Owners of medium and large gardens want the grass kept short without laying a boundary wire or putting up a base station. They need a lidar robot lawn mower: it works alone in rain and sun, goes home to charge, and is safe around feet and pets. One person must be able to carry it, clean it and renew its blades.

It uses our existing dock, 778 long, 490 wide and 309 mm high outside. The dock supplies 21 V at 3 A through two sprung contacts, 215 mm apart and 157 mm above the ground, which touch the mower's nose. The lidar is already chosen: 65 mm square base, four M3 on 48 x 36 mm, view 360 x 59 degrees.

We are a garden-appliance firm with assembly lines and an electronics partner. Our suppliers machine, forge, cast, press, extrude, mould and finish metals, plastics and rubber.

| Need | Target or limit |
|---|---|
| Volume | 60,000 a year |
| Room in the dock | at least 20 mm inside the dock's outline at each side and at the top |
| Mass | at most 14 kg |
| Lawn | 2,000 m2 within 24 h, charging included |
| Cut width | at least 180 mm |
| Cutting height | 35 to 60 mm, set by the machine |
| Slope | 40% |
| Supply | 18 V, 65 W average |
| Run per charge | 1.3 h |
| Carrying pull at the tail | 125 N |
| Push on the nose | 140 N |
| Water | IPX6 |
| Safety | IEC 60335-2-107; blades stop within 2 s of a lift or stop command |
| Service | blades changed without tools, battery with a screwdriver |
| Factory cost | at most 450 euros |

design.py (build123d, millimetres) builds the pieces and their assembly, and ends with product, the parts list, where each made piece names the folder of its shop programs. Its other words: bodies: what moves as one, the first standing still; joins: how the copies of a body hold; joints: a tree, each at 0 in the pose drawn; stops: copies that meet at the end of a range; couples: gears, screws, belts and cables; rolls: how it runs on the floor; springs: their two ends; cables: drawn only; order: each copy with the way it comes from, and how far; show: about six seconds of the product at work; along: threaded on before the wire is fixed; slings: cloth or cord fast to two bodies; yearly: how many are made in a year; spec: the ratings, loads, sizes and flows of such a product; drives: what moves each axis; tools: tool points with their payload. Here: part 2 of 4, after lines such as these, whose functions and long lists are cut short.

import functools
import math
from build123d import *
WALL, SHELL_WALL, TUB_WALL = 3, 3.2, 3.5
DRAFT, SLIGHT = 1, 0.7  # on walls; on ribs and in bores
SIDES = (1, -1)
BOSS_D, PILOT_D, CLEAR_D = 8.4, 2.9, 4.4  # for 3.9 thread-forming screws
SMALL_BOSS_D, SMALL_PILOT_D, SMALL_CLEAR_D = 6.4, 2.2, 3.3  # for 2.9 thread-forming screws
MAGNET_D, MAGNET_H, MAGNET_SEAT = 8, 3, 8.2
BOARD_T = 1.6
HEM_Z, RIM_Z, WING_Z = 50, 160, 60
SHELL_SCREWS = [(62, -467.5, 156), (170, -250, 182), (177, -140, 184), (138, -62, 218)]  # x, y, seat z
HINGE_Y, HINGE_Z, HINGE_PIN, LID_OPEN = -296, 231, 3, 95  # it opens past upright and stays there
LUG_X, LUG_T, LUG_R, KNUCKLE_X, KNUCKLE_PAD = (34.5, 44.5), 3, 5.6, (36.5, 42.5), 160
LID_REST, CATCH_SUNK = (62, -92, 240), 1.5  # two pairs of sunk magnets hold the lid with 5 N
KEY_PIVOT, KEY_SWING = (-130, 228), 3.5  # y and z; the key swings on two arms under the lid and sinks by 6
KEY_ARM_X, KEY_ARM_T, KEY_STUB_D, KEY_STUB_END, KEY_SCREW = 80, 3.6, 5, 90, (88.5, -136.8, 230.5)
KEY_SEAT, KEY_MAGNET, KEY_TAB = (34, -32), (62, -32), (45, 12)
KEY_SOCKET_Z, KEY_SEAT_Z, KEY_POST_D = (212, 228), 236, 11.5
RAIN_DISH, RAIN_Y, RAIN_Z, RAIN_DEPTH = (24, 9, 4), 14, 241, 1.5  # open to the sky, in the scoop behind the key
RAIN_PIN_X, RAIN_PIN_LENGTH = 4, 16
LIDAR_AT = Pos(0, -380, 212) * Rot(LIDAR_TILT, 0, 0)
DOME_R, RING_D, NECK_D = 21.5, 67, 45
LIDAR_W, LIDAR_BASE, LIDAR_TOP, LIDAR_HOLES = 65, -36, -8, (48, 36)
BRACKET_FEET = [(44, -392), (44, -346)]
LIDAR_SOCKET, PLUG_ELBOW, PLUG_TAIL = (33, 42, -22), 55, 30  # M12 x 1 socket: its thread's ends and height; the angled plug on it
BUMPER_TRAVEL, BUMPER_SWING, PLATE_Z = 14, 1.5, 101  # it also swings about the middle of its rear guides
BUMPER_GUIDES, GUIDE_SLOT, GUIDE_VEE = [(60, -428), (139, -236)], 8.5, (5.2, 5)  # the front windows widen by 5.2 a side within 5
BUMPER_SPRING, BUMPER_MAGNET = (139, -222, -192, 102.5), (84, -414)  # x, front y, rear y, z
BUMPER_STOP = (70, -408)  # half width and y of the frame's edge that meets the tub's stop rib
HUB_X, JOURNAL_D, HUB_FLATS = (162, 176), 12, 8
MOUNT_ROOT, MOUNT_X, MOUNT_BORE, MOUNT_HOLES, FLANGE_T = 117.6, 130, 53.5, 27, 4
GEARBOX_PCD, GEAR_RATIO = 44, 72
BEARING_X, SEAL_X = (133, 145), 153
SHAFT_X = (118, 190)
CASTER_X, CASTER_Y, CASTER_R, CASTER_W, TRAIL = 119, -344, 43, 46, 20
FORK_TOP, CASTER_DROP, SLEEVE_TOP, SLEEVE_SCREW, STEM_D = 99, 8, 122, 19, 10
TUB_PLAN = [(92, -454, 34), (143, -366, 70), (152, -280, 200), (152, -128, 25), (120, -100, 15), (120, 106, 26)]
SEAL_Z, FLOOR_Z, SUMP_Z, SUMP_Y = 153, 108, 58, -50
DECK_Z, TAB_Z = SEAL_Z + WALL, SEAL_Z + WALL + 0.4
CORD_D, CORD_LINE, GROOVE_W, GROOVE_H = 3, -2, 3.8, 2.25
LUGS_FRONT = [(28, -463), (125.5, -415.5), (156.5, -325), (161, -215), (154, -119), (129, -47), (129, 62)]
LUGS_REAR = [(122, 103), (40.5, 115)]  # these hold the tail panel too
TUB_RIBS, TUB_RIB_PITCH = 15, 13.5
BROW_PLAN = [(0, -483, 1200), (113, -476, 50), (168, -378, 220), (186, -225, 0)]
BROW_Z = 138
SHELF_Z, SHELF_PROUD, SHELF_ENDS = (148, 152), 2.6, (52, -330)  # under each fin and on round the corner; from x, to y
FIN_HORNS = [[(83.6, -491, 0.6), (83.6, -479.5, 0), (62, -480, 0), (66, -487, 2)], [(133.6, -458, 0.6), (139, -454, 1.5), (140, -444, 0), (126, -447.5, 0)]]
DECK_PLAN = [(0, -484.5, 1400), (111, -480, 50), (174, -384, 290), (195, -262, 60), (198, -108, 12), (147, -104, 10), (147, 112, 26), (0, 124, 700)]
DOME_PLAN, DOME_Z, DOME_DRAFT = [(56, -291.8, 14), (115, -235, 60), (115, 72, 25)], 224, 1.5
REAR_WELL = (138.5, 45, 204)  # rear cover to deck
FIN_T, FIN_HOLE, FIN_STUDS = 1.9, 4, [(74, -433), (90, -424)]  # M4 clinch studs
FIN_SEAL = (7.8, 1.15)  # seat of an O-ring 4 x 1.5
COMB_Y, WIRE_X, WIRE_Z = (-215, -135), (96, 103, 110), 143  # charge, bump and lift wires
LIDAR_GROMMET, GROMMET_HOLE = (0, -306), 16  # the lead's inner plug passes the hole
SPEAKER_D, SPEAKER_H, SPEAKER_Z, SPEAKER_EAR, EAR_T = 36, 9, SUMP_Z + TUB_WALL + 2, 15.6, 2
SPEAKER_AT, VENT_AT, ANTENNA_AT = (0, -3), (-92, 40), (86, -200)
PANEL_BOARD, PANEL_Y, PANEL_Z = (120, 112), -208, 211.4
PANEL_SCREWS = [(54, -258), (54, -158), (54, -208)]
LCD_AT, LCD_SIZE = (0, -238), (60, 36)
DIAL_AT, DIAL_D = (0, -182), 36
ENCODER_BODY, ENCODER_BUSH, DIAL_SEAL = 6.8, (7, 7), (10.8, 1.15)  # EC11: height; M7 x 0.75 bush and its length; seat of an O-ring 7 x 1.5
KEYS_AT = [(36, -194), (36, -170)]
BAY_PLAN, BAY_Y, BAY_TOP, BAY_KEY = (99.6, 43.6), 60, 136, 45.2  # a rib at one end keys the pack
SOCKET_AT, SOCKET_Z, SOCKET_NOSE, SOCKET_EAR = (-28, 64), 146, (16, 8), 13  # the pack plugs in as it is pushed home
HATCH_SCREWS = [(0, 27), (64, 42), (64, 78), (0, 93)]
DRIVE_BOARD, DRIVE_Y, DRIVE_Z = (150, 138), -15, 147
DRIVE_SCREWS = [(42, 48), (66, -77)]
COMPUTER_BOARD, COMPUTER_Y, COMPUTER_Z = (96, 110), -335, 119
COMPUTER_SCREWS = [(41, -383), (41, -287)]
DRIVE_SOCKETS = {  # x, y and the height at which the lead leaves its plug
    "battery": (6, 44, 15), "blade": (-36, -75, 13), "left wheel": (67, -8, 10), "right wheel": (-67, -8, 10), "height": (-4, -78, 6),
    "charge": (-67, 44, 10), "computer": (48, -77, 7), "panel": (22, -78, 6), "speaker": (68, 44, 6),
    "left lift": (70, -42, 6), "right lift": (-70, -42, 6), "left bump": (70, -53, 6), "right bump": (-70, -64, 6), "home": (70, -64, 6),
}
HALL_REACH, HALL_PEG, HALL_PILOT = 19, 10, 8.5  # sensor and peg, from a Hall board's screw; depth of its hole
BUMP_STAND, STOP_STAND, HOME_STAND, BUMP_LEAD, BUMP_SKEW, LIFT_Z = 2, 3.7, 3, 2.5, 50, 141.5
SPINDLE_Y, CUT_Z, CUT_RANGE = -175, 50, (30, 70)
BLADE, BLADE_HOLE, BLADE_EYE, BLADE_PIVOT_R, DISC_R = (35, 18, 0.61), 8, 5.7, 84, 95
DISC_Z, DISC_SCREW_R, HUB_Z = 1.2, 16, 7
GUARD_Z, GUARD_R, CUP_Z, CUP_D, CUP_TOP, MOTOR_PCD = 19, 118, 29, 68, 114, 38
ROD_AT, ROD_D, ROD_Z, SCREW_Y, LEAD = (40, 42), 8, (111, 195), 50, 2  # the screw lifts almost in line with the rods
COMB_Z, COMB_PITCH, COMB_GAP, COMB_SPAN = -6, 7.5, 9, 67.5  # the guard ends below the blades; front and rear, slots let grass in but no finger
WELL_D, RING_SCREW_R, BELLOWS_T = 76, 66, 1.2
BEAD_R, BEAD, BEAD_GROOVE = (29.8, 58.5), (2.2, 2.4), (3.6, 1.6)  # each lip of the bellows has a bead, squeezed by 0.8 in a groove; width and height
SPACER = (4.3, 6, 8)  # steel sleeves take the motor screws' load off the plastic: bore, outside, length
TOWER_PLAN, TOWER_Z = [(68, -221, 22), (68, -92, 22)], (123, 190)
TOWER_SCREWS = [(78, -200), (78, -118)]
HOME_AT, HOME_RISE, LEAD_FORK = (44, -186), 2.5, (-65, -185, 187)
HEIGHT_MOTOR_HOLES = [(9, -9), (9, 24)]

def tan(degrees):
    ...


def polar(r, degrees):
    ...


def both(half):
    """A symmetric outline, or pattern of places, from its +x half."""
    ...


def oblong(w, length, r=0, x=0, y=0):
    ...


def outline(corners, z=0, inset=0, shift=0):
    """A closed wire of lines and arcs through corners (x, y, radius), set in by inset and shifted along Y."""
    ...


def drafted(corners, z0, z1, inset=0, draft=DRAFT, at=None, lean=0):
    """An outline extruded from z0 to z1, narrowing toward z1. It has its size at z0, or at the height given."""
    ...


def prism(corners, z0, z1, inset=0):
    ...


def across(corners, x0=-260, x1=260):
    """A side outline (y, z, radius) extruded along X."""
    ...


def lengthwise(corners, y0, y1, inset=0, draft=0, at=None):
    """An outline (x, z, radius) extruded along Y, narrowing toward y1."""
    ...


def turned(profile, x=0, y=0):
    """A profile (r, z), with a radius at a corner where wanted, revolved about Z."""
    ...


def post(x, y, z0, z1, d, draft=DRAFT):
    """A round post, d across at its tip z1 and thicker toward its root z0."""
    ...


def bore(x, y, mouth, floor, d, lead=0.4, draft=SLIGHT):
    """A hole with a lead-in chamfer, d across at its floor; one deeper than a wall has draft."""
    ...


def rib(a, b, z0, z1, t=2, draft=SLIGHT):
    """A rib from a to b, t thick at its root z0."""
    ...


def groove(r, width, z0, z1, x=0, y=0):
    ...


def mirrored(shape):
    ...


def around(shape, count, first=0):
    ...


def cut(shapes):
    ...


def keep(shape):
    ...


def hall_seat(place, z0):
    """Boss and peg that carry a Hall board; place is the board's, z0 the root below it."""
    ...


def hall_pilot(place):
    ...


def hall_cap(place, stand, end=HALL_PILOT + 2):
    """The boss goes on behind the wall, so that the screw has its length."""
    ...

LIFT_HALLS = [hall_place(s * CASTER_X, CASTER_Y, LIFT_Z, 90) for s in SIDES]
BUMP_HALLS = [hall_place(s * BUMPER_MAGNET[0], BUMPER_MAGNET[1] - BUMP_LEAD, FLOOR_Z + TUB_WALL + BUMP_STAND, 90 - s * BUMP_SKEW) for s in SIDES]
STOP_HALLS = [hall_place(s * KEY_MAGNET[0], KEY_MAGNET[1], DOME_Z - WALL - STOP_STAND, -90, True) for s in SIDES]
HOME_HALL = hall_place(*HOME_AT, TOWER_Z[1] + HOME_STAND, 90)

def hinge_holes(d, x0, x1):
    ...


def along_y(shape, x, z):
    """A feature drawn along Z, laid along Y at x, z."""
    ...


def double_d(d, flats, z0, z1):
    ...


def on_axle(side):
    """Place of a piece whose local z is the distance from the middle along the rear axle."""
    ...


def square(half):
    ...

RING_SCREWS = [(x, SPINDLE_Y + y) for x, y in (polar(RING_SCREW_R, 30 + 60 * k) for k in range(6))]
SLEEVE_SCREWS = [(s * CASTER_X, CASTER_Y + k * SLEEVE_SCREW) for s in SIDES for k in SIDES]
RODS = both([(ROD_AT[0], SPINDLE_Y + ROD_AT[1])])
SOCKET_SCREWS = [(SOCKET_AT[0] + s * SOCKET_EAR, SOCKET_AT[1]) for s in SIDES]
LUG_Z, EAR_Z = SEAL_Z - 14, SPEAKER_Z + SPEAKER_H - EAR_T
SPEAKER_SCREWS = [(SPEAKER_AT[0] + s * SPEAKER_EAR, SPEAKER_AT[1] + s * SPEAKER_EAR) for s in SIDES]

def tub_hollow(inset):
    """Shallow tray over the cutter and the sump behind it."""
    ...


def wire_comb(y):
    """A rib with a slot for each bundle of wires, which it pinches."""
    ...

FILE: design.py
def tub_body():
    plan, top = both(TUB_PLAN), FLOOR_Z + TUB_WALL
    bay = oblong(*BAY_PLAN, 6, 0, BAY_Y)
    (rear_x, rear_y), (front_x, front_y) = DRIVE_SCREWS
    (spring_x, _, spring_y, spring_z), stop_y = BUMPER_SPRING, BUMPER_STOP[1] + BUMPER_TRAVEL + 1.65
    guard_ribs = []
    for k in range(TUB_RIBS):
        x = (k - (TUB_RIBS - 1) / 2) * TUB_RIB_PITCH
        edge = 129 - 7 * (x / 95) ** 2
        side = across([(96, SUMP_Z + 0.5, 0), (edge - 1, SUMP_Z + 0.5, 14), (edge + 0.4, SEAL_Z, 0), (96, SEAL_Z, 0)])
        guard_ribs.append(side & rib((x, 90), (x, 135), SEAL_Z + 1, SUMP_Z - 1, 4.2))
    with BuildPart() as ribs:
        add([rib((-160, y), (160, y), top - 1, top + h, 2.6) for y, h in ((-436, 14), (-372, 5.5), (-304, 5.5), (-250, 14), (-100, 10), (-72, 14))])
        add([rib((x, y0), (x, y1), top - 1, top + h, 2.6) for x, y0, y1, h in both([(20, -460, -250, 5), (66, -460, -250, 5), (100, -372, -52.5, 13), (30, -100, -52.5, 9.5)])])
        add([rib((-125, y), (125, y), SUMP_Z + 2, SUMP_Z + 16, 2.6) for y in (-24, 18)] + [rib((x, -48), (x, y), SUMP_Z + 2, SUMP_Z + 15, 2.6) for x, y in both([(24, 38), (88, 110)])])
        keep(tub_hollow(1.5))
    with BuildPart() as tub:  # only the ribbed tail is seen
        add(tub_hollow(0))
        add(drafted(plan, SEAL_Z, SEAL_Z - 4.5, -7))
        add([post(x, y, SEAL_Z, LUG_Z, 8.8) for x, y in both(LUGS_FRONT + LUGS_REAR)])
        add(guard_ribs)
        cut(tub_hollow(TUB_WALL))
        cut(prism(plan, SEAL_Z - GROOVE_H, SEAL_Z + 1, CORD_LINE - GROOVE_W / 2) - prism(plan, SEAL_Z - 4, SEAL_Z + 2, CORD_LINE + GROOVE_W / 2))
        # underneath: blade skirts; the bumper's guides, its stop rib, and two blades whose ramps take over its springs as it is hung
        add([rib((s * 124.5, -262), (s * 124.5, -118), FLOOR_Z + 1, SUMP_Z + 0.5, 3.2) for s in SIDES])
        add([post(x, y, FLOOR_Z + 1, PLATE_Z - 0.3, 7.9, SLIGHT) for x, y in both(BUMPER_GUIDES)])
        add(rib((-BUMPER_STOP[0], stop_y), (BUMPER_STOP[0], stop_y), FLOOR_Z + 1, PLATE_Z - 1, 3))
        add([rib((x, stop_y), (x, stop_y + 16), FLOOR_Z + 1, PLATE_Z, 2.6) for x in (-52, -10, 10, 52)])
        ramp = [(spring_y, FLOOR_Z + 1, 0), (spring_y + 0.1, spring_z - 4.2, 0), (spring_y + 2.5, spring_z - 7.7, 0), (spring_y + 9, spring_z - 7.7, 0), (spring_y + 16, FLOOR_Z + 1, 0)]
        add(mirrored(across(ramp) & rib((spring_x, spring_y - 2), (spring_x, spring_y + 20), FLOOR_Z + 1, spring_z - 9, 3)))
        # inside: battery bay, caster towers, bosses and ribs
        add(drafted(bay, SUMP_Z + 1, BAY_TOP + WALL, -WALL, SLIGHT, at=SUMP_Z))
        posts = [post(s * CASTER_X, CASTER_Y, top - 1, 139.5, 23) for s in SIDES]
        posts += [post(x, y, top - 1, LIFT_Z if y > CASTER_Y else 121.5, 7.8, SLIGHT) for x, y in SLEEVE_SCREWS]
        posts += [post(x, y, top - 1, 121, BOSS_D) for x, y in RING_SCREWS]
        posts += [post(x, y, top - 1, 119, 13) for x, y in RODS] + [post(0, SPINDLE_Y + SCREW_Y, top - 1, 119, 10.5)]
        posts += [post(x, y, top - 1, TOWER_Z[0], BOSS_D) for x, y in both(TOWER_SCREWS)]
        posts += [post(x, y, top - 1, COMPUTER_Z, SMALL_BOSS_D) for x, y in both(COMPUTER_SCREWS)]
        posts += [post(s * rear_x, rear_y, BAY_TOP + 1, DRIVE_Z, SMALL_BOSS_D) for s in SIDES] + [post(s * front_x, front_y, top - 1, DRIVE_Z, 7.4) for s in SIDES]
        posts += [post(x, y, SUMP_Z + 1, SUMP_Z + 13, BOSS_D) for x, y in both(HATCH_SCREWS)] + [post(x, y, SUMP_Z + 1, EAR_Z, SMALL_BOSS_D) for x, y in SPEAKER_SCREWS]
        posts += [post(x, y, BAY_TOP + 1, SOCKET_Z, SMALL_BOSS_D) for x, y in SOCKET_SCREWS]
        add(posts + [hall_seat(p, -2.5)[1] for p in LIFT_HALLS] + [s for p in BUMP_HALLS for s in hall_seat(p, -BUMP_STAND - 1) + [hall_cap(p, BUMP_STAND)]])
        add([ribs.part] + [side for y in COMB_Y for side in mirrored(wire_comb(y))])
        cut(drafted(bay, SUMP_Z - 1, BAY_TOP, 0, SLIGHT, at=SUMP_Z))
        add(rib((-BAY_PLAN[0] / 2 - 1.5, BAY_Y), (0.6 - BAY_KEY, BAY_Y), BAY_TOP + 1, SUMP_Z + 1, 3.2, 0.52))
        cut(groove(BEAD_R[1], BEAD_GROOVE[0], FLOOR_Z - 1, FLOOR_Z + BEAD_GROOVE[1], 0, SPINDLE_Y))
        holes = [bore(0, SPINDLE_Y, FLOOR_Z, top + 1, WELL_D), drafted(oblong(*SOCKET_NOSE, 1, *SOCKET_AT), BAY_TOP - 1, BAY_TOP + 4, -0.4)]
        holes += [bore(x, y, SOCKET_Z, BAY_TOP + 1.8, SMALL_PILOT_D) for x, y in SOCKET_SCREWS]
        holes += [bore(x, y, SEAL_Z, LUG_Z + 2, PILOT_D) for x, y in both(LUGS_FRONT + LUGS_REAR)]
        holes += [bore(x, y, PLATE_Z - 0.3, top - 1.2, PILOT_D) for x, y in both(BUMPER_GUIDES)]
        holes += [bore(s * CASTER_X, CASTER_Y, FLOOR_Z, 137, 16.7, 0.6, SLIGHT) for s in SIDES]
        holes += [bore(x, y, FLOOR_Z, 130 if y > CASTER_Y else 119, PILOT_D) for x, y in SLEEVE_SCREWS]
        holes += [bore(x, y, FLOOR_Z, 118.5, PILOT_D) for x, y in RING_SCREWS]
        holes += [bore(x, y, 119, ROD_Z[0], ROD_D + 0.12) for x, y in RODS] + [bore(0, SPINDLE_Y + SCREW_Y, 119, top, 5.25)]
        holes += [bore(x, y, TOWER_Z[0], top, PILOT_D) for x, y in both(TOWER_SCREWS)]
        holes += [bore(x, y, COMPUTER_Z, top - 0.5, SMALL_PILOT_D) for x, y in both(COMPUTER_SCREWS)]
        holes += [bore(x, y, DRIVE_Z, DRIVE_Z - 9, SMALL_PILOT_D) for x, y in both(DRIVE_SCREWS)] + [post(s * front_x, front_y, FLOOR_Z - 1, DRIVE_Z - 11.5, 3.4) for s in SIDES]
        holes += [bore(x, y, SUMP_Z, SUMP_Z + 10.5, PILOT_D) for x, y in both(HATCH_SCREWS)]
        holes += [bore(x, y, EAR_Z, SUMP_Z + 3, SMALL_PILOT_D) for x, y in SPEAKER_SCREWS]
        holes += [drafted(oblong(length, 3, 1.4, SPEAKER_AT[0], SPEAKER_AT[1] + 5 * k), SUMP_Z - 0.5, SPEAKER_Z) for k, length in enumerate((18, 26, 28, 26, 18), -2)]
        cut(holes + [hall_pilot(p) for p in LIFT_HALLS + BUMP_HALLS])
    return tub.part


def mount_bore():
    return bore(0, 0, MOUNT_X, 113, MOUNT_BORE - 0.4, 0.3, SLIGHT)


def make_tub():
    with BuildPart() as mount:  # tube for a wheel cartridge
        add(post(0, 0, MOUNT_ROOT, MOUNT_X, 61))
        add([post(x, y, MOUNT_ROOT, MOUNT_X, BOSS_D) for x, y in square(MOUNT_HOLES)])
        add(around(rib((28, 0), (35, 0), MOUNT_ROOT, MOUNT_X - 1, 2.2), 4, 45))
    with BuildPart() as tub:
        add(tub_body())
        add([on_axle(s) * mount.part for s in SIDES])
        cut([on_axle(s) * hole for s in SIDES for hole in [mount_bore()] + [bore(x, y, MOUNT_X, 120, PILOT_D) for x, y in square(MOUNT_HOLES)]])
    return tub.part


def make_deck_gasket():
    with BuildPart() as gasket:
        path = outline(both(TUB_PLAN), 0, CORD_LINE)
        with BuildSketch(Plane(path @ 0, (path % 0).cross(Vector(0, 0, 1)), path % 0)):
            Circle(CORD_D / 2)
        sweep(path=path)
    return gasket.part


def deck_body():
    dome, under = both(DOME_PLAN), DOME_Z - WALL
    wells = both(SHELL_SCREWS[1:] + [REAR_WELL])
    with BuildPart() as brow:
        add(drafted(both(BROW_PLAN), SEAL_Z + 1, BROW_Z, 0, 1.5, at=BROW_Z))
        cut(drafted(both(BROW_PLAN[:-1] + [(189.5, -195, 0)]), BROW_Z - 1, SEAL_Z + 2, 2.2, SLIGHT, at=BROW_Z))
    with BuildPart() as ledge:  # closes the gap under the shell, but for the fins and the docking slot
        add(drafted(both(DECK_PLAN), DECK_Z - 1, RIM_Z - 0.4, 0.5, at=DECK_Z))
        cut(drafted(both(DECK_PLAN), RIM_Z, DECK_Z - 2, 3, at=DECK_Z))
        keep(Compound([s for box in (oblong(40, 40, 0, 63.4, -480), oblong(76, 190, 0, 172, -360.5)) for s in mirrored(drafted(box, DECK_Z - 2, RIM_Z, at=DECK_Z))]))
    with BuildPart() as spigot:  # locates the deck, and keeps it flat on the cord between the screws
        add(drafted(both(TUB_PLAN), SEAL_Z + 1, SEAL_Z - 9, TUB_WALL + 0.4, at=SEAL_Z))
        cut(drafted(both(TUB_PLAN), SEAL_Z - 10, SEAL_Z + 2, TUB_WALL + 2.6, SLIGHT, at=SEAL_Z))
    with BuildPart() as shelves:
        (low, high), (start, end) = SHELF_Z, SHELF_ENDS
        steps = ((low, 0.2), (high, -SHELF_PROUD), (SEAL_Z, -SHELF_PROUD - 0.03))
        add(Solid.make_loft([outline(both(BROW_PLAN), z, inset) for z, inset in steps], True))
        cut(prism(both(BROW_PLAN), low - 1, SEAL_Z + 1, 1))
        keep(Compound(mirrored(drafted([(start, -520, 0), (240, -520, 0), (240, end, 0), (start, end, 0)], SEAL_Z + 1, low - 1, 0, 45))))
    horns = [h for plan in FIN_HORNS for h in mirrored(drafted(plan, SEAL_Z, RIM_Z - 0.4))]  # they take the dock's push off the fin's studs
    front, middle = DOME_PLAN[0][1] + TUB_WALL, sum(KNUCKLE_X) / 2
    dish, (pivot_y, pivot_z), (screw_x, screw_y, cradle_z) = oblong(*RAIN_DISH, 0, RAIN_Y), KEY_PIVOT, KEY_SCREW
    encoder_top, stub = PANEL_Z + BOARD_T + ENCODER_BODY, KEY_STUB_D / 2 + 0.15
    gusset = across([(front, under + 1, 0), (-267, under + 1, 0), (-267, under - 3, 0), (front - 1, 180, 0)]) & rib((middle, front - 3), (middle, -267), under + 1, 178, 2.8)
    with BuildPart() as deck:  # only the brow is seen
        add(drafted(both(DECK_PLAN), SEAL_Z, DECK_Z))
        add([brow.part, ledge.part, spigot.part, shelves.part, *horns])
        add(drafted(dome, SEAL_Z + 1, DOME_Z, 0, DOME_DRAFT, at=DECK_Z))
        cut(drafted(dome, SEAL_Z - 1, under, TUB_WALL, DOME_DRAFT, at=DECK_Z))
        above = [post(x, y, DECK_Z - 1, z, 14.2) for x, y, z in wells]
        above += [post(x, y, DOME_Z - 1, KEY_SOCKET_Z[1], 12.8, SLIGHT) for x, y in both([KEY_SEAT])]
        above += mirrored(post(screw_x, screw_y, DOME_Z - 1, cradle_z, BOSS_D) + drafted(oblong(10.4, 10.5, 1, screw_x - 1, pivot_y), DOME_Z - 1, cradle_z))
        above += [drafted(dish, DOME_Z - 1, RAIN_Z, at=RAIN_Z)]
        above += [post(x, y, DOME_Z - 1, z, 11.5) for x, y, z in both([LID_REST])]
        above += [post(x, y, DECK_Z - 1, TAB_Z, 8.6) for x, y in both(LUGS_REAR)]
        beneath = [post(x, y, under + 1, KEY_SOCKET_Z[0] - 2.5, 12.8, SLIGHT) for x, y in both([KEY_SEAT])]
        beneath += [post(x, y, under + 1, z - 11.5, BOSS_D) for x, y, z in both([KEY_SCREW])] + [post(*DIAL_AT, under + 1, encoder_top, DIAL_SEAL[0] + 4)]
        beneath += [post(x, y, under + 1, PANEL_Z + BOARD_T, SMALL_BOSS_D) for x, y in both(PANEL_SCREWS)]
        beneath += [post(x, y, SEAL_Z + 1, SEAL_Z - 10, BOSS_D) for x, y in both(BRACKET_FEET)]
        beneath += [s for p in STOP_HALLS for s in hall_seat(p, -STOP_STAND - 1) + [hall_cap(p, STOP_STAND)]] + mirrored(gusset)
        ribs = [(56, 140, -368), (66, 150, -280), (113.5, 185, -182), (113.5, 144, -88), (113.5, 144, -10), (113.5, 144, 22)]
        above += [rib((s * x0, y), (s * x1, y), DECK_Z - 1, DECK_Z + 12, 2.2) for x0, x1, y in ribs for s in SIDES]
        above += [drafted(oblong(7, 11, 0, s * middle, HINGE_Y + 0.7), DECK_Z - 1, KNUCKLE_PAD, at=KNUCKLE_PAD) for s in SIDES]  # the mould's slides run on these
        add(above + beneath)
        holes = [post(x, y, SEAL_Z - 1, z - WALL, 9.2) for x, y, z in wells]
        holes += [post(x, y, under - 1, z - CATCH_SUNK - MAGNET_H - 2, 6.4) for x, y, z in both([LID_REST])]
        holes += [drafted(dish, under - 1, RAIN_Z - RAIN_DEPTH - 3.5, 2.2, at=RAIN_Z), drafted(dish, RAIN_Z + 1, RAIN_Z - RAIN_DEPTH, 1.4, 10, at=RAIN_Z)]
        holes += mirrored(drafted(oblong(2 * (KEY_STUB_END + 0.5 - KEY_ARM_X), 2 * stub, 0, KEY_ARM_X, pivot_y), cradle_z + 1, pivot_z - stub, 0, SLIGHT, at=pivot_z))
        holes += [post(*DIAL_AT, encoder_top - 1, encoder_top + DIAL_SEAL[1], DIAL_SEAL[0])]
        cut(holes)
        holes = [bore(x, y, z, z - 4, CLEAR_D) for x, y, z in both(SHELL_SCREWS + [REAR_WELL])]
        holes += [bore(x, y, z, SEAL_Z - 1, CLEAR_D) for places, z in ((LUGS_FRONT + FIN_STUDS, DECK_Z), (LUGS_REAR, TAB_Z)) for x, y in both(places)]
        holes += [bore(x, y, KEY_SOCKET_Z[1], KEY_SOCKET_Z[0], 8.1, 0.5, SLIGHT) for x, y in both([KEY_SEAT])]
        holes += [bore(x, y, z, z - 9.4, PILOT_D) for x, y, z in both([KEY_SCREW])]
        holes += [bore(x, y, z, z - CATCH_SUNK - MAGNET_H, MAGNET_SEAT, 0.3) for x, y, z in both([LID_REST])]
        holes += [post(x, y, DECK_Z + 1, DECK_Z - FIN_SEAL[1], FIN_SEAL[0]) for x, y in both(FIN_STUDS)]
        holes += [bore(s * RAIN_PIN_X, RAIN_Y, RAIN_Z - RAIN_DEPTH, RAIN_Z - RAIN_DEPTH - 4, 3.1, 0.3) for s in SIDES]
        holes += [bore(x, y, PANEL_Z + BOARD_T, under + 0.8, SMALL_PILOT_D) for x, y in both(PANEL_SCREWS)]
        holes += [bore(x, y, DECK_Z, SEAL_Z - 7.8, PILOT_D) for x, y in both(BRACKET_FEET)]
        holes += [bore(x, y, DOME_Z, under - 1, 12.6) for x, y in both(KEYS_AT)] + [bore(*DIAL_AT, DOME_Z, under - 1, ENCODER_BUSH[0] + 0.3)]
        holes += [prism(oblong(*LCD_SIZE, 2, *LCD_AT), under - 1, DOME_Z + 1), bore(*LIDAR_GROMMET, DECK_Z, SEAL_Z - 1, GROMMET_HOLE), bore(*VENT_AT, DOME_Z, under - 1, 4)]
        cut(holes + [hall_pilot(p) for p in STOP_HALLS])
    return deck.part


def make_deck():
    inner, outer = KNUCKLE_X
    profile = [(6.6, DOME_Z - 7, 0), (7.5, DOME_Z - 1, 0), (18, DOME_Z - 1, 0), (2, HINGE_Z + 4, 4), (-4, HINGE_Z + 4, 3.8), (-4, HINGE_Z - 2, 3.8)]
    with BuildPart() as knuckle:  # swept forward, so that the lid's front edge can swing under the pin
        add(Plane.YZ * drafted([(HINGE_Y + y, z, r) for y, z, r in profile], inner, outer, 0, SLIGHT))
    with BuildPart() as deck:
        add(deck_body())
        add(mirrored(knuckle.part))
        cut(hinge_holes(HINGE_PIN - 0.02, inner - 1, outer + 1))
    return deck.part


HATCH_Z = SUMP_Z - 2
# Sheet pieces: width, length, corner radius, thickness
HATCH_GASKET, HATCH_WINDOW = (BAY_PLAN[0] + 12, BAY_PLAN[1] + 12, 12, 3), (*BAY_PLAN, 6)
SPEAKER_GASKET = (SPEAKER_D - 7, SPEAKER_D, 3)  # inside, outside, thickness
BATTERY_PAD, DISPLAY_WINDOW = (84, 16, 3, 4), (LCD_SIZE[0] + 12, LCD_SIZE[1] + 12, 5, 1)


def make_battery_hatch():
    with BuildPart() as hatch:
        add(drafted(oblong(140, 78, 9, 0, BAY_Y), HATCH_Z, HATCH_Z - WALL))
        add(drafted(oblong(BAY_PLAN[0] + 13, BAY_PLAN[1] + 13, 12.5, 0, BAY_Y), HATCH_Z - 1, SUMP_Z - 0.2, -2))
        cut(drafted(oblong(BAY_PLAN[0] + 13, BAY_PLAN[1] + 13, 12.5, 0, BAY_Y), SUMP_Z, HATCH_Z))
        add([post(x, y, HATCH_Z - 1, SUMP_Z, 8) for x, y in both(HATCH_SCREWS)])
        cut([bore(x, y, HATCH_Z - WALL, SUMP_Z + 1, CLEAR_D) for x, y in both(HATCH_SCREWS)])
    return hatch.part


def cut_sheet(w, length, r, thickness, window=None):
    with BuildPart() as sheet:
        with BuildSketch():
            RectangleRounded(w, length, r)
            if window:
                RectangleRounded(*window, mode=Mode.SUBTRACT)
        extrude(amount=thickness)
    return sheet.part


def make_hatch_gasket():
    return cut_sheet(*HATCH_GASKET, HATCH_WINDOW)


def make_speaker_gasket():
    return ring(*SPEAKER_GASKET)


def make_battery_pad():
    return cut_sheet(*BATTERY_PAD)


def make_display_window():
    return cut_sheet(*DISPLAY_WINDOW)


LIDAR_FOOT = LIDAR_AT * Pos(0, 0, LIDAR_BASE)
LIDAR_SCREWS = [(i * LIDAR_HOLES[0] / 2, j * LIDAR_HOLES[1] / 2) for i in SIDES for j in SIDES]


def bracket_casting():
    plan = oblong(72, 70, 7, 0, round(LIDAR_FOOT.position.Y))

    def under(drop):
        return LIDAR_FOOT * prism(oblong(140, 140), -70, -drop)
    with BuildPart() as bracket:
        add(drafted(plan, DECK_Z, 200, 0, 1.5) & under(0))
        add([drafted(oblong(20, 13, 5, x - math.copysign(4, x), y), DECK_Z, DECK_Z + WALL, 0, 3) for x, y in both(BRACKET_FEET)])
        cut(drafted(plan, DECK_Z - 1, 200, 2.6, 2) & under(WALL))
        cut([post(x, y, DECK_Z + WALL + 1, DECK_Z - 1, CLEAR_D, 3) for x, y in both(BRACKET_FEET)])
    return bracket.part


def make_lidar_bracket():
    with BuildPart() as bracket:
        add(bracket_casting())
        cut([LIDAR_FOOT * post(x, y, 1, -WALL - 1, 3.4, 0) for x, y in LIDAR_SCREWS])
    return bracket.part


def make_keypad():
    keys, foot = [(0, y - sum(k[1] for k in KEYS_AT) / 2) for _, y in KEYS_AT], PANEL_Z + BOARD_T - DOME_Z + WALL - 0.9
    with BuildPart() as pad:  # z = 0 is the deck's inside; the board squeezes its skirt by a tenth
        add(drafted(oblong(20, 44, 5), foot, 0))
        cut(drafted(oblong(20, 44, 5), foot - 1, -1.2, 2))
        add([turned([(0, -0.5), (6, -0.5), (5.8, 5.2, 1), (0, 5.2)], x, y) for x, y in keys])
        cut([turned([(1.9, -2), (4.9, -2), (4.6, 3), (2.2, 3)], x, y) for x, y in keys])
        add([post(x, y, -1, -2.8, 3.8) for x, y in keys])
    return pad.part


DIAL_HOLE = (5.9, 3.6, 9.5)  # size, mouth and floor; it bites on the encoder's knurl


def dial_moulding():
    r, (d, mouth, floor) = DIAL_D / 2, DIAL_HOLE
    with BuildPart() as dial:  # z = 0 is the deck's top
        add(turned([(0, 13), (r - 0.8, 13, 1.5), (r, 1), (r - 2, 1), (r - 2.4, 11), (5.2, 11), (5, mouth), (0, mouth)]))
        cut(bore(0, 0, mouth, floor, d - 0.7, 0.7))
        cut(around(post(r + 0.6, 0, 14, 2.5, 2.2, 2), 18))
    return dial.part


def make_jog_dial():
    d, mouth, floor = DIAL_HOLE
    with BuildPart() as dial:
        add(dial_moulding())
        cut(turned([(0, mouth), (d / 2, mouth), (d / 2, floor), (0, floor + d / 2 / tan(59))]))
    return dial.part


def bare_board(size, screws, y):
    with BuildPart() as board:
        with BuildSketch():
            RectangleRounded(*size, 3)
            with Locations(*[(sx, sy - y) for sx, sy in both(screws)]):
                Circle(1.6, mode=Mode.SUBTRACT)
        extrude(amount=BOARD_T)
    return board.part

def make_drive_board():
    x, y, _ = DRIVE_SOCKETS["battery"]
    with BuildPart() as board:
        add(bare_board(DRIVE_BOARD, DRIVE_SCREWS, DRIVE_Y))
        with Locations(*[(x + s * 8.02, y - DRIVE_Y + 3.18, BOARD_T) for s in SIDES]):
            Hole(1.5)  # pegs of a Mega-Fit header
    return board.part


def make_computer_board():
    return bare_board(COMPUTER_BOARD, COMPUTER_SCREWS, COMPUTER_Y)


def make_panel_board():
    with BuildPart() as board:
        add(bare_board(PANEL_BOARD, PANEL_SCREWS, PANEL_Y))
        with BuildSketch():
            with Locations(*[(DIAL_AT[0], DIAL_AT[1] - PANEL_Y + s * 5.6) for s in SIDES]):
                SlotOverall(2.8, 1.5)  # lugs of an EC11 encoder
        extrude(amount=BOARD_T, mode=Mode.SUBTRACT)
    return board.part


HALL_BOARD = (39, 13, -3.5)  # length, width and middle; the origin is the screw


def make_hall_board():
    with BuildPart() as board:
        with BuildSketch():
            with Locations((HALL_BOARD[2], 0)):
                RectangleRounded(*HALL_BOARD[:2], 1.5)
            Circle(1.6, mode=Mode.SUBTRACT)
            with Locations((-HALL_PEG, 0)):
                Circle(1.3, mode=Mode.SUBTRACT)
        extrude(amount=BOARD_T)
    return board.part


SINK_W, SINK_H, SINK_BASE, SINK_FINS, SINK_FIN_T = 50, 18, 3.5, 9, 1.6


def sink_section():
    pitch, points = (SINK_W - SINK_FIN_T) / (SINK_FINS - 1), [(-SINK_W / 2, 0), (SINK_W / 2, 0)]
    for k in range(SINK_FINS):
        x = SINK_W / 2 - k * pitch
        points += [(x, SINK_BASE)] * (k > 0) + [(x, SINK_H), (x - SINK_FIN_T, SINK_H)] + [(x - SINK_FIN_T, SINK_BASE)] * (k < SINK_FINS - 1)
    return points


def make_heat_sink():
    with BuildPart() as sink:
        with BuildSketch(Plane.YZ):
            Polygon(*sink_section(), align=None)
        extrude(amount=SINK_W / 2, both=True)
    return sink.part


# ---------------------------------------------------------------- wheel cartridge; local z is the distance from the mower's middle

GEARBOX_SCREWS = [polar(GEARBOX_PCD / 2, 90 * k) for k in range(4)]
NOSE_X, WHEEL_SEAT = SEAL_X + 7.5, 27.92  # two 6001 bearings and a 15 x 28 x 7 lip seal
CLIP_GROOVE = (11.5, BEARING_X[0] - 1.2, BEARING_X[0] - 0.1)  # circlip DIN 471, 12 x 1, which goes on along the shaft inside the flange's bore
TANG_D, TANG_FLATS, SEAL_D, THREAD_D, THREAD_PITCH = 10, 8, 15, 8, 1.25
RELIEF = (6, HUB_X[1] - 1.5, HUB_X[1] + 1.5)
WHEEL_SEATS = [(MOUNT_X, BEARING_X[0] + 8), (NOSE_X, BEARING_X[1])]  # mouth and shoulder


def flange_moulding():
    with BuildPart() as flange:
        add(drafted(oblong(2 * MOUNT_HOLES + 11, 2 * MOUNT_HOLES + 11, 6), MOUNT_X, MOUNT_X + FLANGE_T))
        add(post(0, 0, MOUNT_X + 1, NOSE_X, 33, SLIGHT))
        gusset = Plane.XZ * prism([(15, MOUNT_X + 1, 0), (31, MOUNT_X + 1, 0), (31, MOUNT_X + 5, 0), (15, MOUNT_X + 19, 0)], -2, 2) & rib((14, 0), (33, 0), MOUNT_X, NOSE_X, 2.6)
        add(around(gusset, 4, 45))
        cut([bore(0, 0, mouth, floor, WHEEL_SEAT - 0.8, 0.8) for mouth, floor in WHEEL_SEATS] + [post(0, 0, MOUNT_X, NOSE_X, 25, SLIGHT)])
        cut(turned([(27.2, MOUNT_X), (29.9, MOUNT_X), (29.9, MOUNT_X + 1.55), (27.2, MOUNT_X + 1.55)]))  # O-ring 55 x 2
        cut([bore(x, y, MOUNT_X + FLANGE_T, MOUNT_X - 1, CLEAR_D) for x, y in square(MOUNT_HOLES)])
        cut([bore(x, y, MOUNT_X + FLANGE_T, MOUNT_X - 1, 3.4, 0.3) for x, y in GEARBOX_SCREWS])
    return flange.part


def make_bearing_flange():
    with BuildPart() as flange:
        add(flange_moulding())
        cut([post(0, 0, mouth, floor, WHEEL_SEAT, 0) for mouth, floor in WHEEL_SEATS])
    return flange.part


def make_wheel_shaft():
    (start, end), (groove, g0, g1), (relief, r0, r1) = SHAFT_X, CLIP_GROOVE, RELIEF
    tang, journal, seal = TANG_D / 2, JOURNAL_D / 2, SEAL_D / 2
    with BuildPart() as shaft:
        with BuildSketch(Plane.XZ):
            Polygon((0, start), (tang - 0.5, start), (tang, start + 0.5), (tang, MOUNT_X), (journal - 0.5, MOUNT_X), (journal, MOUNT_X + 0.5),
                    (journal, g0), (groove / 2, g0), (groove / 2, g1), (journal, g1), (journal, SEAL_X), (seal - 0.5, SEAL_X), (seal, SEAL_X + 1), (seal, HUB_X[0]),
                    (journal, HUB_X[0]), (journal, r0 - 0.5), (journal - 0.5, r0), (relief / 2, r0), (relief / 2, r1), (THREAD_D / 2, r1), (THREAD_D / 2, end - 1), (THREAD_D / 2 - 1, end), (0, end), align=None)
        revolve(axis=Axis.Z)
        for flats, z0, z1 in ((TANG_FLATS, start - 1, MOUNT_X - 0.5), (HUB_FLATS, HUB_X[0], r0 + 1)):
            with Locations(*[(s * (flats / 2 + 3), 0, (z0 + z1) / 2) for s in SIDES]):
                Box(6, 20, z1 - z0, mode=Mode.SUBTRACT)
    return shaft.part


def make_wheel_stator():
    with BuildPart() as stator:
        add(turned([(0, 30), (20, 30), (21, 31), (21, 88), (2.6, 88), (2.6, 82), (11.5, 82), (11.5, 40), (2.55, 40), (2.55, 33.5), (0, 33.5)]))
    return stator.part


def make_wheel_rotor():
    with BuildPart() as rotor:  # shaft, magnets and the first sun gear
        add(turned([(0, 34), (2.5, 34), (2.5, 40.2), (11, 40.2), (11, 81.8), (2.5, 81.8), (2.5, 91), (4.5, 91), (4.5, 99), (0, 99)]))
    return rotor.part


def make_gearbox_ring():
    with BuildPart() as ring:
        add(turned([(2.6, 88), (21, 88), (21, MOUNT_X - 7), (26, MOUNT_X - 7), (26, MOUNT_X), (13.95, MOUNT_X), (13.95, MOUNT_X + 1.5), (10, MOUNT_X + 1.5),
                    (10, MOUNT_X), (8.05, MOUNT_X), (8.05, 122), (17, 122), (17, 90), (2.6, 90)]))
        cut([post(x, y, MOUNT_X + 1, MOUNT_X - 7, 3, 0) for x, y in GEARBOX_SCREWS])
    return ring.part


def make_gearbox_carrier():
    with BuildPart() as carrier:
        add(turned([(4.7, 90.2), (16.8, 90.2), (16.8, 121.8), (8, 121.8), (8, MOUNT_X - 0.6), (0, MOUNT_X - 0.6), (0, 99.5), (4.7, 99.5)]))
        cut(double_d(TANG_D + 0.04, TANG_FLATS + 0.04, SHAFT_X[0] - 0.5, MOUNT_X))
    return carrier.part


# ---------------------------------------------------------------- caster; the origin is on the floor under the swivel

CASTER_AXLE = Pos(0, TRAIL, CASTER_R) * Rot(0, 90, 0)
FORK_IN, FORK_T, COLLAR_D, COLLAR_T, SPIGOT_D, STEM_Z = CASTER_W / 2 + 1, 4, 15, 2, 7.98, (86, 133)
CROWN_Z, AXLE_HOLE, STEM_BORE, SPIGOT_BORE = FORK_TOP - COLLAR_T, 8.1, 10.2, 7.9
CASTER_SEAT = (21.92, 7)  # 608 bearing


def shell_moulding():
    side = CASTER_W / 2
    with BuildPart() as shell:  # half a wheel; z = 0 is the weld
        add(turned([(9.5, 0), (12.6, 0), (13.9, side - 9.5), (14, side - WALL), (CASTER_R - 8.2, side - WALL, 6), (CASTER_R - 3.6, 10, 35), (CASTER_R - WALL, 0), (CASTER_R, 0),
                    (CASTER_R - 0.6, 11, 38), (CASTER_R - 6.2, side, 9), (11.4, side), (10.7, side - 0.7), (10.6, side - 7), (9.8, side - 7)]))
        add([r & turned([(11.5, 0), (CASTER_R - 1.5, 0), (CASTER_R - 2, 11), (CASTER_R - 8, side - 1.5), (12.5, side - 1.5)]) for r in around(rib((12, 0), (CASTER_R, 0), side, 2, 1.9), 6)])
        add(turned([(0, 1), (0.75, 1), (0.75, -1.4), (0.5, -1.8), (0, -1.8)], 11, 0))  # peg and socket locate the other half
        cut(bore(-11, 0, 0, 2.2, 1.6, 0.1))
        cut(around(drafted(oblong(4, 2.6, 0.8, CASTER_R + 0.7), side - 6, 1.2, 0, 1), 36, 2.5))  # tread
    return shell.part


def make_caster_shell():
    with BuildPart() as shell:
        add(shell_moulding())
        with Locations((0, 0, CASTER_W / 2)):
            Hole(CASTER_SEAT[0] / 2, CASTER_SEAT[1])
    return shell.part


def fork_body():
    arm = [(-13, CROWN_Z, 3), (-5, CASTER_R - 24, 22), (TRAIL + 27, CASTER_R - 24, 22), (TRAIL + 21, 72, 20), (24, CROWN_Z, 8)]
    with BuildPart() as fork:
        add(across(arm))
        keep(lengthwise([(s * x, z, r) for s, way in ((1, 1), (-1, -1)) for x, z, r in [(FORK_IN + FORK_T + 0.3, 15, 0), (FORK_IN + FORK_T - 0.5, CROWN_Z + 0.5, 7)][::way]], -30, 60))
        cut(lengthwise([(s * x, z, r) for s, way in ((1, 1), (-1, -1)) for x, z, r in [(FORK_IN + 0.3, 14, 0), (FORK_IN - 0.5, CROWN_Z - FORK_T, 4)][::way]], -31, 61))
        add([post(0, 0, CROWN_Z - 1, STEM_Z[0], 15), rib((-FORK_IN - 1, 0), (FORK_IN + 1, 0), CROWN_Z - 3.5, STEM_Z[0] + 1, 2.8)])
        cut(bore(0, 0, CROWN_Z, STEM_Z[0] - 0.5, SPIGOT_BORE - 0.8, 0.7))
    return fork.part


def axle_hole(side):
    return CASTER_AXLE * post(0, 0, side * 40, side * (FORK_IN - 1), AXLE_HOLE, 0)


def fork_moulding():
    with BuildPart() as fork:
        add(fork_body())
        cut([axle_hole(s) for s in SIDES])
    return fork.part


def make_caster_fork():
    with BuildPart() as fork:
        add(fork_moulding())
        with Locations((0, 0, CROWN_Z)):
            Hole(SPIGOT_BORE / 2, CROWN_Z - STEM_Z[0] + 1)
    return fork.part


STEM_GROOVE = (8, SLEEVE_TOP + CASTER_DROP, SLEEVE_TOP + CASTER_DROP + 1.05)  # DIN 6799 8
AXLE_D, AXLE_END = 7.99, FORK_IN + FORK_T + 0.2  # g6 in the 608 bearings
AXLE_GROOVE = (7, AXLE_END, AXLE_END + 0.95)  # DIN 6799 7


def stem_profile():
    r, spigot = STEM_D / 2, SPIGOT_D / 2
    return [(0, STEM_Z[0]), (spigot - 0.6, STEM_Z[0]), (spigot, STEM_Z[0] + 0.8), (spigot, CROWN_Z), (COLLAR_D / 2, CROWN_Z), (COLLAR_D / 2, FORK_TOP), (r, FORK_TOP), (r, STEM_Z[1] - 0.5), (r - 0.5, STEM_Z[1]), (0, STEM_Z[1])]


def axle_profile(d=AXLE_D):
    return [(0, -AXLE_END - 2), (6, -AXLE_END - 2), (6.5, -AXLE_END - 1.5), (6.5, -AXLE_END), (d / 2, -AXLE_END), (d / 2, AXLE_END + 2.3), (3.5, AXLE_END + 2.8), (0, AXLE_END + 2.8)]


def grooved_pin(profile, groove):
    d, z0, z1 = groove
    with BuildPart() as pin:
        with BuildSketch(Plane.XZ):
            Polygon(*profile, align=None)
            Polygon((d / 2, z0), (d, z0), (d, z1), (d / 2, z1), align=None, mode=Mode.SUBTRACT)
        revolve(axis=Axis.Z)
    return pin.part


def make_caster_stem():
    return grooved_pin(stem_profile(), STEM_GROOVE)


def make_caster_axle():
    return grooved_pin(axle_profile(), AXLE_GROOVE)


def sleeve_moulding():
    with BuildPart() as sleeve:
        add(drafted(oblong(21, 2 * SLEEVE_SCREW + 11, 8), FLOOR_Z, FLOOR_Z - WALL))
        add([post(0, 0, FLOOR_Z - 1, SLEEVE_TOP, 16.9, SLIGHT), post(0, 0, FLOOR_Z - 1, FORK_TOP, 16.9)])
        cut([bore(0, 0, FORK_TOP, SLEEVE_TOP + 1, STEM_D - 0.8, 0.9)] + [bore(0, s * SLEEVE_SCREW, FLOOR_Z - WALL, FLOOR_Z + 1, CLEAR_D) for s in SIDES])
    return sleeve.part


def make_caster_sleeve():
    with BuildPart() as sleeve:
        add(sleeve_moulding())
        with Locations((0, 0, SLEEVE_TOP)):
            Hole(STEM_BORE / 2)
    return sleeve.part


# ---------------------------------------------------------------- cutter; the origin is on the spindle, level with the blades

MOTOR_SCREWS = [polar(MOTOR_PCD / 2, 45 + 90 * k) for k in range(4)]
DISC_SCREWS = [polar(DISC_SCREW_R, 60 + 120 * k) for k in range(3)]
NUT_PCD = 16
NUT_HOLES, NUT_SCREWS = [polar(NUT_PCD / 2, 90 * k) for k in range(4)], [(s * NUT_PCD / 2, SCREW_Y) for s in SIDES]
MOTOR_FACE, SLEEVE_LENGTH, ROD_BORE = CUP_Z + 4, 25, 8.2
SPINDLE_D, SPINDLE_FLAT, HUB_PLAY, HUB_ENDS, HUB_FLANGE = 8, 3.2, 0.04, (4.5, 19), (42, 5)
PIN_D, PIN_GROOVE = 5.5, (4.4, DISC_Z + WALL - 0.05, DISC_Z + WALL + 2.15)
CATCH_W, CATCH_T, CATCH_KNOB, CATCH_TRAVEL, KNOB_Z = 8.4, 2, -33, 7, DISC_Z - 0.3  # the knob lies clear of the swinging blade
CATCH_HEEL, CATCH_Z = CATCH_KNOB - 5, DISC_Z + WALL + CATCH_T / 2  # where its spring presses
CATCH_SPRING = (4.8, 0.45, 15)  # outside, wire, fitted length
WELL_Z = FLOOR_Z - CUT_Z


def cup_moulding():
    r, home = CUP_D / 2, (HOME_AT[0], HOME_AT[1] - SPINDLE_Y)
    reach, angle = math.hypot(*ROD_AT), math.degrees(math.atan2(*ROD_AT[::-1]))
    with BuildPart() as cup:
        add(post(0, 0, CUP_TOP - 1, CUP_Z, CUP_D - 1.6, SLIGHT))
        add(drafted(both([(26, -39, 20), (53, -18, 12), (53, 52, 10), (14, 64, 10)]), CUP_TOP, CUP_TOP - WALL))
        add([post(x, y, CUP_TOP - 1, CUP_TOP - SLEEVE_LENGTH, 13) for x, y in both([ROD_AT])] + [post(*home, CUP_TOP - 1, CUP_TOP + HOME_RISE, 11.5)])
        add(mirrored(rib(polar(r - 1, angle), polar(reach - 5, angle), CUP_TOP - 1, CUP_TOP - SLEEVE_LENGTH + 2, 2.4)))
        cut(bore(0, 0, CUP_TOP, MOTOR_FACE, CUP_D - 6.6, 0.8, SLIGHT))
        cut(turned([(23.8, MOTOR_FACE + 1), (26.5, MOTOR_FACE + 1), (26.5, MOTOR_FACE - 1.55), (23.8, MOTOR_FACE - 1.55)]))  # O-ring 48 x 2
        cut([bore(0, 0, MOTOR_FACE, CUP_Z - 1, 25.2), bore(0, SCREW_Y, CUP_TOP, CUP_TOP - 4, 10.4), bore(*home, CUP_TOP + HOME_RISE, CUP_TOP + HOME_RISE - MAGNET_H, MAGNET_SEAT, 0.3)])
        cut([bore(x, y, CUP_TOP - SLEEVE_LENGTH, CUP_TOP + 1, ROD_D - 0.8, 0.8) for x, y in both([ROD_AT])])
        cut(groove(BEAD_R[0], BEAD_GROOVE[0], CUP_Z - 1, CUP_Z + BEAD_GROOVE[1]))
        cut([bore(x, y, CUP_Z, MOTOR_FACE + 1, SPACER[1] + 0.2) for x, y in MOTOR_SCREWS] + [post(x, y, CUP_TOP + 1, CUP_TOP - 4, 3.3, 0) for x, y in NUT_SCREWS])
    return cup.part


def make_motor_cup():
    with BuildPart() as cup:
        add(cup_moulding())
        with Locations(*[(x, y, CUP_TOP) for x, y in both([ROD_AT])]):
            Hole(ROD_BORE / 2)
    return cup.part


def make_blade_stator():
    with BuildPart() as stator:
        add(turned([(5.05, MOTOR_FACE - 2), (12.5, MOTOR_FACE - 2), (12.5, MOTOR_FACE), (28.5, MOTOR_FACE), (28.5, MOTOR_FACE + 58), (26.5, MOTOR_FACE + 60), (0, MOTOR_FACE + 60),
                    (0, MOTOR_FACE + 57), (5.05, MOTOR_FACE + 57), (5.05, MOTOR_FACE + 50), (14.5, MOTOR_FACE + 50), (14.5, MOTOR_FACE + 8), (5.05, MOTOR_FACE + 8)]))
        cut([post(x, y, MOTOR_FACE - 1, MOTOR_FACE + 11, 4, 0) for x, y in MOTOR_SCREWS])
    return stator.part


def make_blade_rotor():
    end, shoulder = HUB_ENDS[0] + 0.5, HUB_ENDS[1]
    with BuildPart() as rotor:
        add(turned([(2, end), (SPINDLE_D / 2, end), (SPINDLE_D / 2, shoulder), (5, shoulder), (5, MOTOR_FACE + 8.2), (14, MOTOR_FACE + 8.2), (14, MOTOR_FACE + 49.8), (5, MOTOR_FACE + 49.8),
                    (5, MOTOR_FACE + 56.5), (0, MOTOR_FACE + 56.5), (0, end + 12), (2, end + 12)]))
        cut(prism(oblong(4, 10, 0, SPINDLE_FLAT + 2), 0, shoulder))
    return rotor.part


def hub_casting():
    (low, high), (d, t) = HUB_ENDS, HUB_FLANGE
    with BuildPart() as hub:
        with BuildSketch(Plane.XZ):
            Polygon((3.3, low), (7.8, low), (7.95, HUB_Z), (d / 2, HUB_Z), (d / 2 - 0.3, HUB_Z + t), (8.9, HUB_Z + t), (8, HUB_Z + t + 0.9), (7.7, high), (2.95, high), align=None)
        revolve(axis=Axis.Z)
    return hub.part


def make_blade_hub():
    with BuildPart() as hub:
        add(hub_casting())
        cut(post(0, 0, 0, 25, SPINDLE_D + 2 * HUB_PLAY, 0) - prism(oblong(4, 10, 0, SPINDLE_FLAT + HUB_PLAY + 2), -1, 26))
        with Locations(*[(x, y, HUB_Z + HUB_FLANGE[1]) for x, y in DISC_SCREWS]):
            Hole(2)  # M4
    return hub.part


def make_blade_disc():
    top = DISC_Z + WALL
    with BuildPart() as disc:
        with BuildSketch(Plane.XZ):
            Polygon((8.05, HUB_Z - WALL), (23, HUB_Z - WALL), (31, DISC_Z), (DISC_R - 0.3, DISC_Z), (DISC_R, HUB_Z), (DISC_R - 2, HUB_Z), (DISC_R - 2.3, top), (32, top), (24, HUB_Z), (8.05, HUB_Z), align=None)
        revolve(axis=Axis.Z)
        add(around(rib((27, 0), (DISC_R - 1, 0), top - 0.3, HUB_Z - 0.2, 2), 6, 30))
        knob = BLADE_PIVOT_R + CATCH_KNOB
        add([r for s in SIDES for r in around(rib((knob - 11, s * (CATCH_W / 2 + 1.2)), (BLADE_PIVOT_R - 14, s * (CATCH_W / 2 + 1.2)), top - 0.3, HUB_Z - 0.2, 1.8), 3)])
        d, _, fitted = CATCH_SPRING
        seat = BLADE_PIVOT_R + CATCH_HEEL - fitted
        add(around(rib((seat - 1.1, -d / 2 - 1.5), (seat - 1.1, d / 2 + 1.5), top - 0.3, CATCH_Z + d / 2 + 0.5, 2.4), 3))
        cut(around(drafted(oblong(fitted, d + 0.4, 0, seat + fitted / 2), HUB_Z + 2, CATCH_Z - d / 2 - 0.1, 0, SLIGHT, at=CATCH_Z), 3))  # the spring's trough
        cut(around(drafted(oblong(CATCH_TRAVEL + 6.5, 6.8, 3.2, knob - CATCH_TRAVEL / 2), top + 1, DISC_Z - 1, at=DISC_Z), 3))
        cut([bore(x, y, HUB_Z - WALL, HUB_Z + 1, CLEAR_D) for x, y in DISC_SCREWS] + around(bore(BLADE_PIVOT_R, 0, DISC_Z, top + 1, PIN_D + 0.1, 0.3), 3))
    return disc.part


BLADE_BEVEL = 20


def make_blade():
    length, width, t = BLADE
    run = t / tan(BLADE_BEVEL)
    with BuildPart() as blade:  # the origin is the pivot
        with BuildSketch(Plane.YZ.offset(BLADE_HOLE)):
            Polygon((-width / 2, 0), (width / 2, 0), (width / 2 - run, t), (run - width / 2, t), align=None)
        extrude(amount=length / 2, both=True)
        with Locations((0, 0, t), (2 * BLADE_HOLE, 0, t)):
            Hole(BLADE_EYE / 2)
    return blade.part


def pin_profile():
    return [(0, -1.7), (4.5, -1.7), (5, -1.2), (5, 0), (PIN_D / 2, 0), (PIN_D / 2, 7.6), (PIN_D / 2 - 0.5, 8.1), (0, 8.1)]


def make_blade_pin():
    return grooved_pin(pin_profile(), PIN_GROOVE)


def make_blade_catch():
    z, jaw, tang = DISC_Z + WALL, PIN_GROOVE[0] / 2 + 0.05, 1.5
    half = [(CATCH_HEEL - 7, tang, 0.8), (CATCH_HEEL, tang, 0), (CATCH_HEEL, CATCH_W / 2, 0.5), (4, CATCH_W / 2, 1)]
    with BuildPart() as catch:  # a metal fork in the pin's groove; its spring and the spin hold it home, and a thumb slides it back from under the disc
        with BuildSketch(Plane.XY.offset(z)):
            add(Face(outline(half + [(x, -y, r) for x, y, r in half[::-1]])))
            Circle(jaw, mode=Mode.SUBTRACT)
            Polygon(*[(x, s * y) for s in SIDES for x, y in [(0, jaw), (3.2, jaw), (4.1, jaw + 0.6)][::s]], align=None, mode=Mode.SUBTRACT)
        extrude(amount=CATCH_T)
        add([post(CATCH_KNOB, 0, z + 1, end, SMALL_BOSS_D) for end in (KNOB_Z, KNOB_Z + 10.5)])
        cut(bore(CATCH_KNOB, 0, KNOB_Z, KNOB_Z + 9.3, SMALL_PILOT_D, draft=2))
    return catch.part


def make_blade_guard():
    base, seat, under = MOTOR_FACE - SPACER[2], CUP_Z - BELLOWS_T, GUARD_Z - WALL  # the seat holds the bellows' bead in the cup's groove
    slot = drafted(oblong(COMB_GAP, 12, 0, 0, GUARD_R), COMB_Z - 1, 2, 0, 3, at=COMB_Z)
    slots = round(COMB_SPAN / COMB_PITCH)
    with BuildPart() as guard:
        add(turned([(9, base), (31, base), (37, under), (GUARD_R - 3.3, under, 4), (GUARD_R - 2.8, COMB_Z), (GUARD_R, COMB_Z), (GUARD_R - 0.4, GUARD_Z, 6.5),
                    (38.6, GUARD_Z), (32.6, seat), (26.1, seat), (26, CUP_Z), (9.2, CUP_Z)]))
        add(around(rib((37, 0), (GUARD_R - 10, 0), GUARD_Z - 1, GUARD_Z + 5), 12))
        cut([s for k in range(-slots, slots + 1) for s in around(slot, 2, k * COMB_PITCH)])
        cut([bore(x, y, base, CUP_Z + 1, SPACER[1] + 0.2) for x, y in MOTOR_SCREWS])
    return guard.part


def bellows_line():
    low, high = CUP_Z - BELLOWS_T / 2, WELL_Z - BELLOWS_T / 2
    return [(26.3, low), (38, low)] + [((53, 38.5)[k % 2], low + (high - low) * (k + 1) / 5) for k in range(4)] + [(52, high), (61, high)]


def make_bellows():
    with BuildPart() as bellows:
        with BuildSketch(Plane.XZ):
            with BuildLine():
                FilletPolyline(*bellows_line(), radius=1.2)
            trace(line_width=BELLOWS_T)
        revolve(axis=Axis.Z)
        width, height = BEAD
        add([turned([(r - width / 2, z - 0.5), (r + width / 2, z - 0.5), (r + width / 2, z + height, 1), (r - width / 2, z + height, 1)]) for r, z in zip(BEAD_R, (CUP_Z, WELL_Z))])
    return bellows.part


def make_clamp_ring():
    with BuildPart() as ring:  # z = 0 is the tub's underside
        with BuildSketch(Plane.XZ):
            Polygon((54.1, -4), (RING_SCREW_R + 5.9, -4), (RING_SCREW_R + 6, 0), (61.6, 0), (61.6, -BELLOWS_T), (54, -BELLOWS_T), align=None)
        revolve(axis=Axis.Z)
        with PolarLocations(RING_SCREW_R, 6, 30):
            Hole(CLEAR_D / 2)
    return ring.part


def make_guide_rod():
    with BuildPart() as rod:
        Cylinder(ROD_D / 2, ROD_Z[1] - ROD_Z[0], align=(Align.CENTER, Align.CENTER, Align.MIN))
        chamfer(rod.edges().filter_by(GeomType.CIRCLE), 0.5)
    return rod.part


def make_height_tower():
    (foot, top), plan, screw = TOWER_Z, both(TOWER_PLAN), SPINDLE_Y + SCREW_Y
    stop, (fx, fy, fz) = CUT_RANGE[1] + CUP_TOP, LEAD_FORK
    with BuildPart() as tower:
        add(drafted(plan, foot, top))
        add([drafted(oblong(30, 14, 5, x - math.copysign(9, x), y), foot, foot + WALL) for x, y in both(TOWER_SCREWS)])
        cut(drafted(plan, foot - 1, top - WALL, 2.5, at=foot))
        add([post(x, y, top - 1, z, 13) for x, y in RODS for z in (stop, ROD_Z[1] + 2.9)] + hall_seat(HOME_HALL, -HOME_STAND - 1) + [hall_cap(HOME_HALL, HOME_STAND, HALL_PILOT - 0.1)])
        add(rib((fx, fy - 6), (fx, fy + 6), top - 1, fz + 5, 3))
        cut(drafted(oblong(8, 4.7, 0, fx, fy), fz + 6, fz - 2.5, 0, SLIGHT, at=fz))  # grips the blade motor's lead, so low that its loop stays under the panel board
        cut([bore(x, y, stop, ROD_Z[1] + 0.4, ROD_D + 0.12, 0.6) for x, y in RODS] + [hall_pilot(HOME_HALL)])
        cut([drafted(oblong(86, 40, 19, -19, fy), top + 1, top - 4), bore(0, screw, top, top - 4, 12.2)])
        cut([bore(x, screw + y, top - WALL, top + 1, 3.4, 0.3) for x, y in both(HEIGHT_MOTOR_HOLES)] + [bore(x, y, foot + WALL, foot - 1, CLEAR_D) for x, y in both(TOWER_SCREWS)])
    return tower.part


def make_height_motor():
    with BuildPart() as motor:  # worm gearmotor; the origin is the output's face
        add(prism(oblong(32, 46, 3, 0, 8), 0, 21.5))
        add(Pos(0, 0, 12.5) * along_y(post(0, 0, 30, 66, 24.4, 0), 0, 0))
        cut([post(0, 0, -1, 16.2, 11.1, 0)] + [post(x, y, -1, 6.5, 3, 0) for x, y in both(HEIGHT_MOTOR_HOLES)])
    return motor.part


def make_height_output():
    with BuildPart() as output:
        add(post(0, 0, -1, 16, 11, 0))
        cut(double_d(6.04, 5.04, -2, 10))
    return output.part


def make_lead_screw():
    bottom, top = FLOOR_Z + TUB_WALL, TOWER_Z[1] - 1.2
    with BuildPart() as screw:
        add(turned([(0, bottom), (2, bottom), (2.5, bottom + 0.5), (2.5, 119.3), (4, 119.3), (4, top), (0, top)]))
        add(double_d(6, 5, top, top + 10))
    return screw.part


def make_lead_nut():
    with BuildPart() as nut:  # z = 0 is the flange's face
        add(turned([(4.03, 1.5), (5.1, 1.5), (5.1, 0), (11, 0), (11, -3.5), (5.1, -3.5), (5.1, -13.5), (4.03, -13.5)]))
        cut([post(x, y, 1, -4, 3, 0) for x, y in NUT_HOLES])
    return nut.part


# ---------------------------------------------------------------- other bought parts

def make_lidar():
    with BuildPart() as lidar:
        add(prism(oblong(LIDAR_W, LIDAR_W, 12), LIDAR_BASE, LIDAR_TOP))
        add(post(0, 0, LIDAR_TOP, 4, NECK_D, 0))
        add(along_y(post(0, 0, 30, LIDAR_SOCKET[1], 12, 0), 0, LIDAR_SOCKET[2]))
        cut([post(x, y, LIDAR_BASE - 1, LIDAR_BASE + 6.5, 3, 0) for x, y in LIDAR_SCREWS])
    return lidar.part


def make_lidar_plug():
    mouth, floor, z = LIDAR_SOCKET
    with BuildPart() as plug:  # angled M12 plug, moulded on the lidar's lead
        add([along_y(post(0, 0, mouth + 1, PLUG_ELBOW + 7, 15, 0), 0, z), post(0, PLUG_ELBOW, z, z - PLUG_TAIL, 9, 2)])
        cut(along_y(post(0, 0, mouth, floor, 12, 0), 0, z))
    return plug.part


def make_lidar_dome():
    with BuildPart() as dome:
        with Locations((0, 0, 4)):
            Sphere(DOME_R, arc_size1=0, align=(Align.CENTER, Align.CENTER, Align.MIN))
    return dome.part


PACK, PACK_Z = (96, 40, 9), (HATCH_Z + 2.8, BAY_TOP - 2.8)
CONTACT, CONTACTS = (0.8, 5, 9), [(SOCKET_AT[0] + 4 * (k - 1.5), SOCKET_AT[1]) for k in range(4)]  # blades: plus, thermistor and two for minus
